We keep hearing the same thing from waterjet job shops and the people who repair their pumps: the plungers in the intensifier get scored, the seals go with them, and the machine stands for two or three hours each time. I want us to sell a replacement plunger, singly, for the common 7/8 inch pump. Call it 2,000 a year. It should cost us no more than 150 euros to make.

The pump is what it is, so these are fixed. The seals take 22.225 mm h5 at Ra 0.1 µm. The plunger is 220 mm long, pushed by the flat floor of a 32.5 mm H7 counterbore in the oil piston. A spacer and snap ring pull it back by a shoulder 13.05 mm from that floor, and the spacer has to slip on over the front end. The stroke is 100 mm, and at least 170 mm of the length must be fit to run in the seals. Water is at 4,140 bar with spikes to 6,900, 20 to 30 cycles a minute, two shifts. It must take two and a half times the working thrust without crushing or buckling. On the return, 207 bar oil can get behind it and the seals drag with about 1.5 kN; I want the pull-back good for twice that total. The back end sits in oil at up to 60 °C, the front in water. Keep it under 0.8 kg, because the fitter holds it out level in one hand while he works the snap ring in.

We make wear parts in steel, carbide and ceramics: lathes, mills, presses, moulding, kilns, grinding and lapping. Castings, forgings, plating, coatings and heat treatment we can do or buy locally.

# The design

**161 kN one way, 9.5 kN the other**

The seal diameter gives an area of π × 22.225² / 4 = 388 mm². At 414 MPa of water the thrust is 161 kN, and a 690 MPa spike makes it 268 kN. On the return, oil at 20.7 MPa behind the plunger pushes it forward with 8.0 kN. With 1.5 kN of seal drag, the shoulder has to pull 9.5 kN, and 19 kN to meet the factor of two. So this is a strut with a modest tensile joint at one end, and the two loads need not share a path.

The complaint is scoring, so the running surface decides the material. Hardened stainless is cheap and strong enough, but at roughly 700 HV it is what grit scores. Tungsten carbide is hard, but 85 cm³ of it weighs about 1.27 kg, and the limit is 0.8 kg. That leaves ceramics. Alumina is the cheaper one, with a bending strength of around 350 MPa. Zirconia with 3 mol% yttria has about 1,200 MPa, some 1,250 HV, and gives a 0.52 kg rod. The way I want to fix the head puts the core of the rod in tension for a moment, by my estimate 240 MPa, still to be tested. That is too close for alumina, so I take zirconia.

The smallest loaded section is the rear face inside its 0.3 mm edge chamfer: 21.625 mm across, 367 mm², so 437 MPa at working thrust. Zirconia bears about 2,500 MPa. For buckling I take the full 220 mm with pinned ends: π² × 205,000 × 11,980 / 220² = 500 kN, 3.1 times the thrust.

**Getting hold of a smooth ceramic rod**

The head could be ceramic too, in one piece with the rod. Nothing could then come loose. But the blank would have to start at about 33 mm diameter instead of 23, which is twice the powder, and a shoulder stops the rod from being fed straight through a centreless grinder. At 150 euros I want one plain cylinder and a small separate steel head.

A cross pin would hold the head, but a 5 mm hole takes the section down to about 278 mm² and the thrust stress to 580 MPa, before counting the concentration at the hole. Glue over a 13 mm seat would see 10.5 MPa of shear on every return, up to 28,800 times in a two-shift day, in warm oil. I don't trust it. A shrink fit needs no feature in the ceramic at all.

The head could be a cup, with the piston pushing on its steel floor. Within 13.05 mm, a 4 mm floor would leave about 8 mm of grip, which holds only about two thirds of what a full-length bore does. So the rod runs right through an open collar and the piston pushes on ceramic. The collar is 13 mm wide and set back 0.05 mm from the thrust face. The rod shortens within the collar by at most 13 × 414 / 205,000 = 0.026 mm, and 0.044 mm in a spike, so the piston still doesn't touch steel.

**How tight**

The bore is 22.145 mm, 0.080 mm under the rod. Both are held to a band of 0 to -0.009 mm, so any rod in any collar gives 0.071 to 0.089 mm and nothing is paired. For a 32.45 mm ring on a solid rod, pressure = interference / (22.2 × [(2.76 + 0.27) / 197,000 + 0.7 / 205,000]), about 2,400 MPa per millimetre. That is 170 to 213 MPa.

The bore's lead-in and rear chamfer leave 11.7 mm of contact, or 816 mm². Allowing 0.003 mm for smoothing of the surfaces, the loosest fit presses with 163 × 816 = 133 kN. At friction of 0.15 to 0.2 it holds 19.9 to 26.6 kN.

At the tightest fit the collar's combined stress at the bore is about 720 MPa. Thrust swells the rod by 0.3 × 414 / 205,000 × 22.2 = 0.013 mm, which takes it to about 830 MPa, and a spike to 900 MPa. That rules out 304, which yields at around 200 MPa and also expands much more than zirconia. 17-4PH aged at 550 °C yields at 1,000 MPa or more, resists the water, and expands about 11 millionths a kelvin against zirconia's 10.3, so 60 °C oil costs the fit less than 0.001 mm. Another 0.01 mm of interference would lift the grip, but add 80 MPa to the collar, so the model stops at 0.080 mm.

The fitted collar measures 32.45 ± 0.02 mm, which leaves 0.03 to 0.095 mm of play in the counterbore. The fit widens it by about 0.055 mm, so the loose ring is ground to 32.395 mm. A 1.5 mm rear chamfer leads it into the counterbore.

**Making the two pieces**

The rod is ten times as long as it is thick, too slender for even density from a die press. I press it isostatically in a rubber bag, turn it green, sinter it, cut it to length and diamond-grind it centreless. It shrinks about 20% in firing, and not by exactly the same amount each time, so it needs 0.35 mm of stock a side and some spare length. Everything in front of the 13 mm seat is lapped to Ra 0.1 µm; the seat stays as ground at Ra 0.8 µm for friction. The tip has a 2 mm radius to lead it into the seals.

The collar is turned from bar in two set-ups. At 2,000 a year a forging or moulding tool doesn't pay for a 44 g ring. After ageing, its bore, outside and front shoulder are ground in one holding, so that they are true to each other. There are no bought parts.

**Three hundredths of play, once**

Both pieces are gauged and degreased. The collar goes rear face down into a nest at 480 °C, 70 K under its ageing heat. The bore grows 460 × 11.3 millionths × 22.145 = 0.115 mm, which leaves 0.026 to 0.044 mm of play. The rod drops rear end first through a guide, past a 1 mm lead-in at 15° a side, onto a stop 0.05 mm below the collar. It has to go in one movement, because the collar starts to grip within a couple of seconds, by estimate. The joint cools in still air, is pressed with 19 kN, and the ceramic is dye-tested for cracks.

**Against the brief**

- Seal diameter, length, counterbore, shoulder: met, at 22.225 mm h5, 220 mm, 32.45 mm and 13.05 mm. The spacer passes over the plain rod.
- Finish: Ra 0.1 µm specified, to be measured.
- Running length: met, about 205 mm between collar and tip radius.
- Thrust: met by calculation, 5.7 times on crushing and 3.1 on buckling.
- Pull-back at twice 9.5 kN: not shown yet. The sum leaves about 4% to spare at the worst corner, the loosest fit in 60 °C oil with friction of 0.15, and that friction is assumed. A 22.150 mm bore would hold 18.3 kN there, about 4% too little. The 0.005 mm taken off it adds 0.005 × 2,400 × 816 × 0.15 = 1.5 kN and brings this corner to 19.8 kN, provided that trial joints, pressed until they slip, confirm the friction of 0.15. That trial must still be done before release. The smaller bore costs 0.005 mm of the play at assembly and takes the collar from 860 to 900 MPa in a spike. The proof press rejects any joint that slips.
- Oil at 60 °C and water: the fit barely changes and both materials resist corrosion; long running, scoring included, is to be tested.
- Mass: met, about 0.56 kg.
- Cost: not costed. The plain rod, the bar-turned collar, the unpolished seat and the unpaired fit all serve it, but the blank, grinding, lapping, collar and joining must be priced at 2,000 a year against the 150 euros before release.

The weak spot is the joint. The rod shortens under every thrust while the collar doesn't follow fully, so the seat slips by perhaps 0.01 mm at its ends. Fretting may loosen the collar in time. The piston floor and the spacer limit how far it can creep, but its fatigue life is to be tested. The rod can also chip if it is knocked, and a damaged plunger is replaced whole.

design.py (build123d, millimetres) builds the pieces and their assembly, and ends with product, the parts list, where each made piece names the folder of its shop programs. Its other words: bodies: what moves as one, the first standing still; joins: how the copies of a body hold; order: each copy with the way it comes from, and how far; stands: false if it is held, hung or bolted down; mounted: what a wall, door or bench holds; part_of: the larger machine; yearly: how many are made in a year; spec: the ratings, loads, sizes and flows of such a product; tolerances: datums, sizes and fits that matter, by piece.

FILE: design.py
"""Plunger for a waterjet intensifier pump: a zirconia rod with a shrunk-on stainless collar."""
from math import pi, radians, tan

from build123d import *


# Each piece stands along z, with its rear face at z = 0.
ROD_D = 22.225  # 7/8 inch h5, runs in the pump's high-pressure seal
ROD_LENGTH = 220
TIP_RADIUS = 2  # leads the rod into the seals
ROD_CHAMFER = 0.3  # keeps the edge of the thrust face from chipping

PISTON_BORE = 32.5  # H7, the counterbore of the pump's oil piston
COLLAR_PLAY = 0.05  # in that counterbore
COLLAR_D = PISTON_BORE - COLLAR_PLAY  # +-0.02, as shrunk on
COLLAR_WIDTH = 13
REAR_CHAMFER = 1.5
FRONT_CHAMFER = 0.5
BORE_CHAMFER = 0.3  # at the rear mouth
LEAD_IN = 1  # long, at the front mouth, where the rod enters
LEAD_IN_ANGLE = 15  # a side
SEAT_LENGTH = COLLAR_WIDTH  # of the rod, left as ground at Ra 0.8 for the collar to grip
INTERFERENCE = 0.080  # shrink fit, 0.071 to 0.089 between any rod and any collar
BORE_D = round(ROD_D - INTERFERENCE, 3)
FIT_BAND = 0.009  # IT5, under size on both the rod and the bore
SWELL = 0.055  # by which the fit widens the collar's outside
SET_BACK = 0.05  # of the collar from the thrust face, so that the piston bears on ceramic only

# Duty in the pump
WATER_BAR = 4140
OIL_BAR = 207
SEAL_DRAG = 1500  # N
ROD_AREA = pi * ROD_D**2 / 4
THRUST = round(WATER_BAR / 10 * ROD_AREA)  # N, through the rod
RETURN_PULL = round(OIL_BAR / 10 * ROD_AREA) + SEAL_DRAG  # N, through the fit: oil gets behind the rod


def make_rod():
    """Solid zirconia. It runs right through the collar, so the thrust bypasses the joint."""
    with BuildPart() as rod:
        with BuildSketch():
            Circle(ROD_D / 2)
        extrude(amount=ROD_LENGTH)
        rear, tip = rod.edges().filter_by(GeomType.CIRCLE).sort_by(Axis.Z)
        chamfer(rear, ROD_CHAMFER)
        fillet(tip, TIP_RADIUS)
    return rod.part


def make_collar():
    """The pump's retaining ring draws the plunger back by the front face."""
    with BuildPart() as collar:
        with BuildSketch():
            Circle(COLLAR_D / 2)
        extrude(amount=COLLAR_WIDTH)
        rear, front = collar.edges().filter_by(GeomType.CIRCLE).sort_by(Axis.Z)
        chamfer(rear, REAR_CHAMFER)
        chamfer(front, FRONT_CHAMFER)
        mouth_r = BORE_D / 2 + LEAD_IN * tan(radians(LEAD_IN_ANGLE))
        with Locations((0, 0, COLLAR_WIDTH)):
            CounterSinkHole(BORE_D / 2, mouth_r, counter_sink_angle=2 * LEAD_IN_ANGLE)  # straight through
        chamfer(collar.edges(Select.LAST).filter_by(GeomType.CIRCLE).sort_by(Axis.Z)[0], BORE_CHAMFER)
    return collar.part


AXIS_HEIGHT = COLLAR_D / 2
ON_SEALING_LENGTH = [ROD_D / 2, 0, ROD_LENGTH / 2]
ON_BORE = [BORE_D / 2, 0, COLLAR_WIDTH / 2]
ON_SHOULDER = [(ROD_D + COLLAR_D) / 4, 0, COLLAR_WIDTH]

if __name__ == "__main__":
    assembly = Compound(children=[
        Location((0, 0, AXIS_HEIGHT), (0, -90, 0)) * make_rod(),  # Rod-1
        Location((-SET_BACK, 0, AXIS_HEIGHT), (0, -90, 0)) * make_collar(),  # Collar-1
    ])

product = {
    "name": "Waterjet pump plunger",
    "yearly": 2000,
    "part_of": "waterjet intensifier pump",
    "stands": False,
    # The pump's piston backs the rod, traps the collar and moves both through a stroke of 100
    "mounted": ["Rod-1"],
    "pieces": {
        "Rod": {"folder": "rod", "material": "ceramic ZrO2", "finish": "white ceramic"},
        "Collar": {"folder": "collar", "material": "stainless steel 17-4PH", "finish": "stainless steel"},
    },
    "bodies": {"plunger": ["Rod-1", "Collar-1"]},
    "joins": [["Rod-1", "Collar-1", "press"]],
    # Both are degreased. The collar is held at 480 C in a heated nest, which leaves 0.026 to 0.044 of play.
    # The rod drops through a guide in line with the nest, onto a stop that lies SET_BACK under the collar.
    # Cooled in still air, each joint is proved at twice RETURN_PULL, and the ceramic is dye-tested for cracks.
    "order": [{"put": ["Collar-1"]},
              {"put": ["Rod-1"], "from": [-1, 0, 0], "travel": 2 * COLLAR_WIDTH}],
    # The rod's band holds for its seat too; its Ra is that of the sealing length only
    "tolerances": {
        "Rod": {"features": [{"at": ON_SEALING_LENGTH, "size": [-FIT_BAND, 0], "ra": 0.1}]},
        "Collar": {"datums": [ON_BORE, ON_SHOULDER],
                   "features": [{"at": ON_BORE, "size": [-FIT_BAND, 0], "ra": 0.8}]},
    },
    "spec": {
        "size": [ROD_LENGTH, COLLAR_D, COLLAR_D],
        "grams": 550,
        # No public standard covers these two faces
        "mates": [["Rod-1", "7/8 in plunger seal"], ["Collar-1", "intensifier piston counterbore"]],
        "loads": [{"on": "Rod-1", "newtons": THRUST, "way": [1, 0, 0], "at": [-ROD_LENGTH, 0, AXIS_HEIGHT]},
                  {"on": "Collar-1", "newtons": RETURN_PULL, "way": [1, 0, 0]}],
    },
}
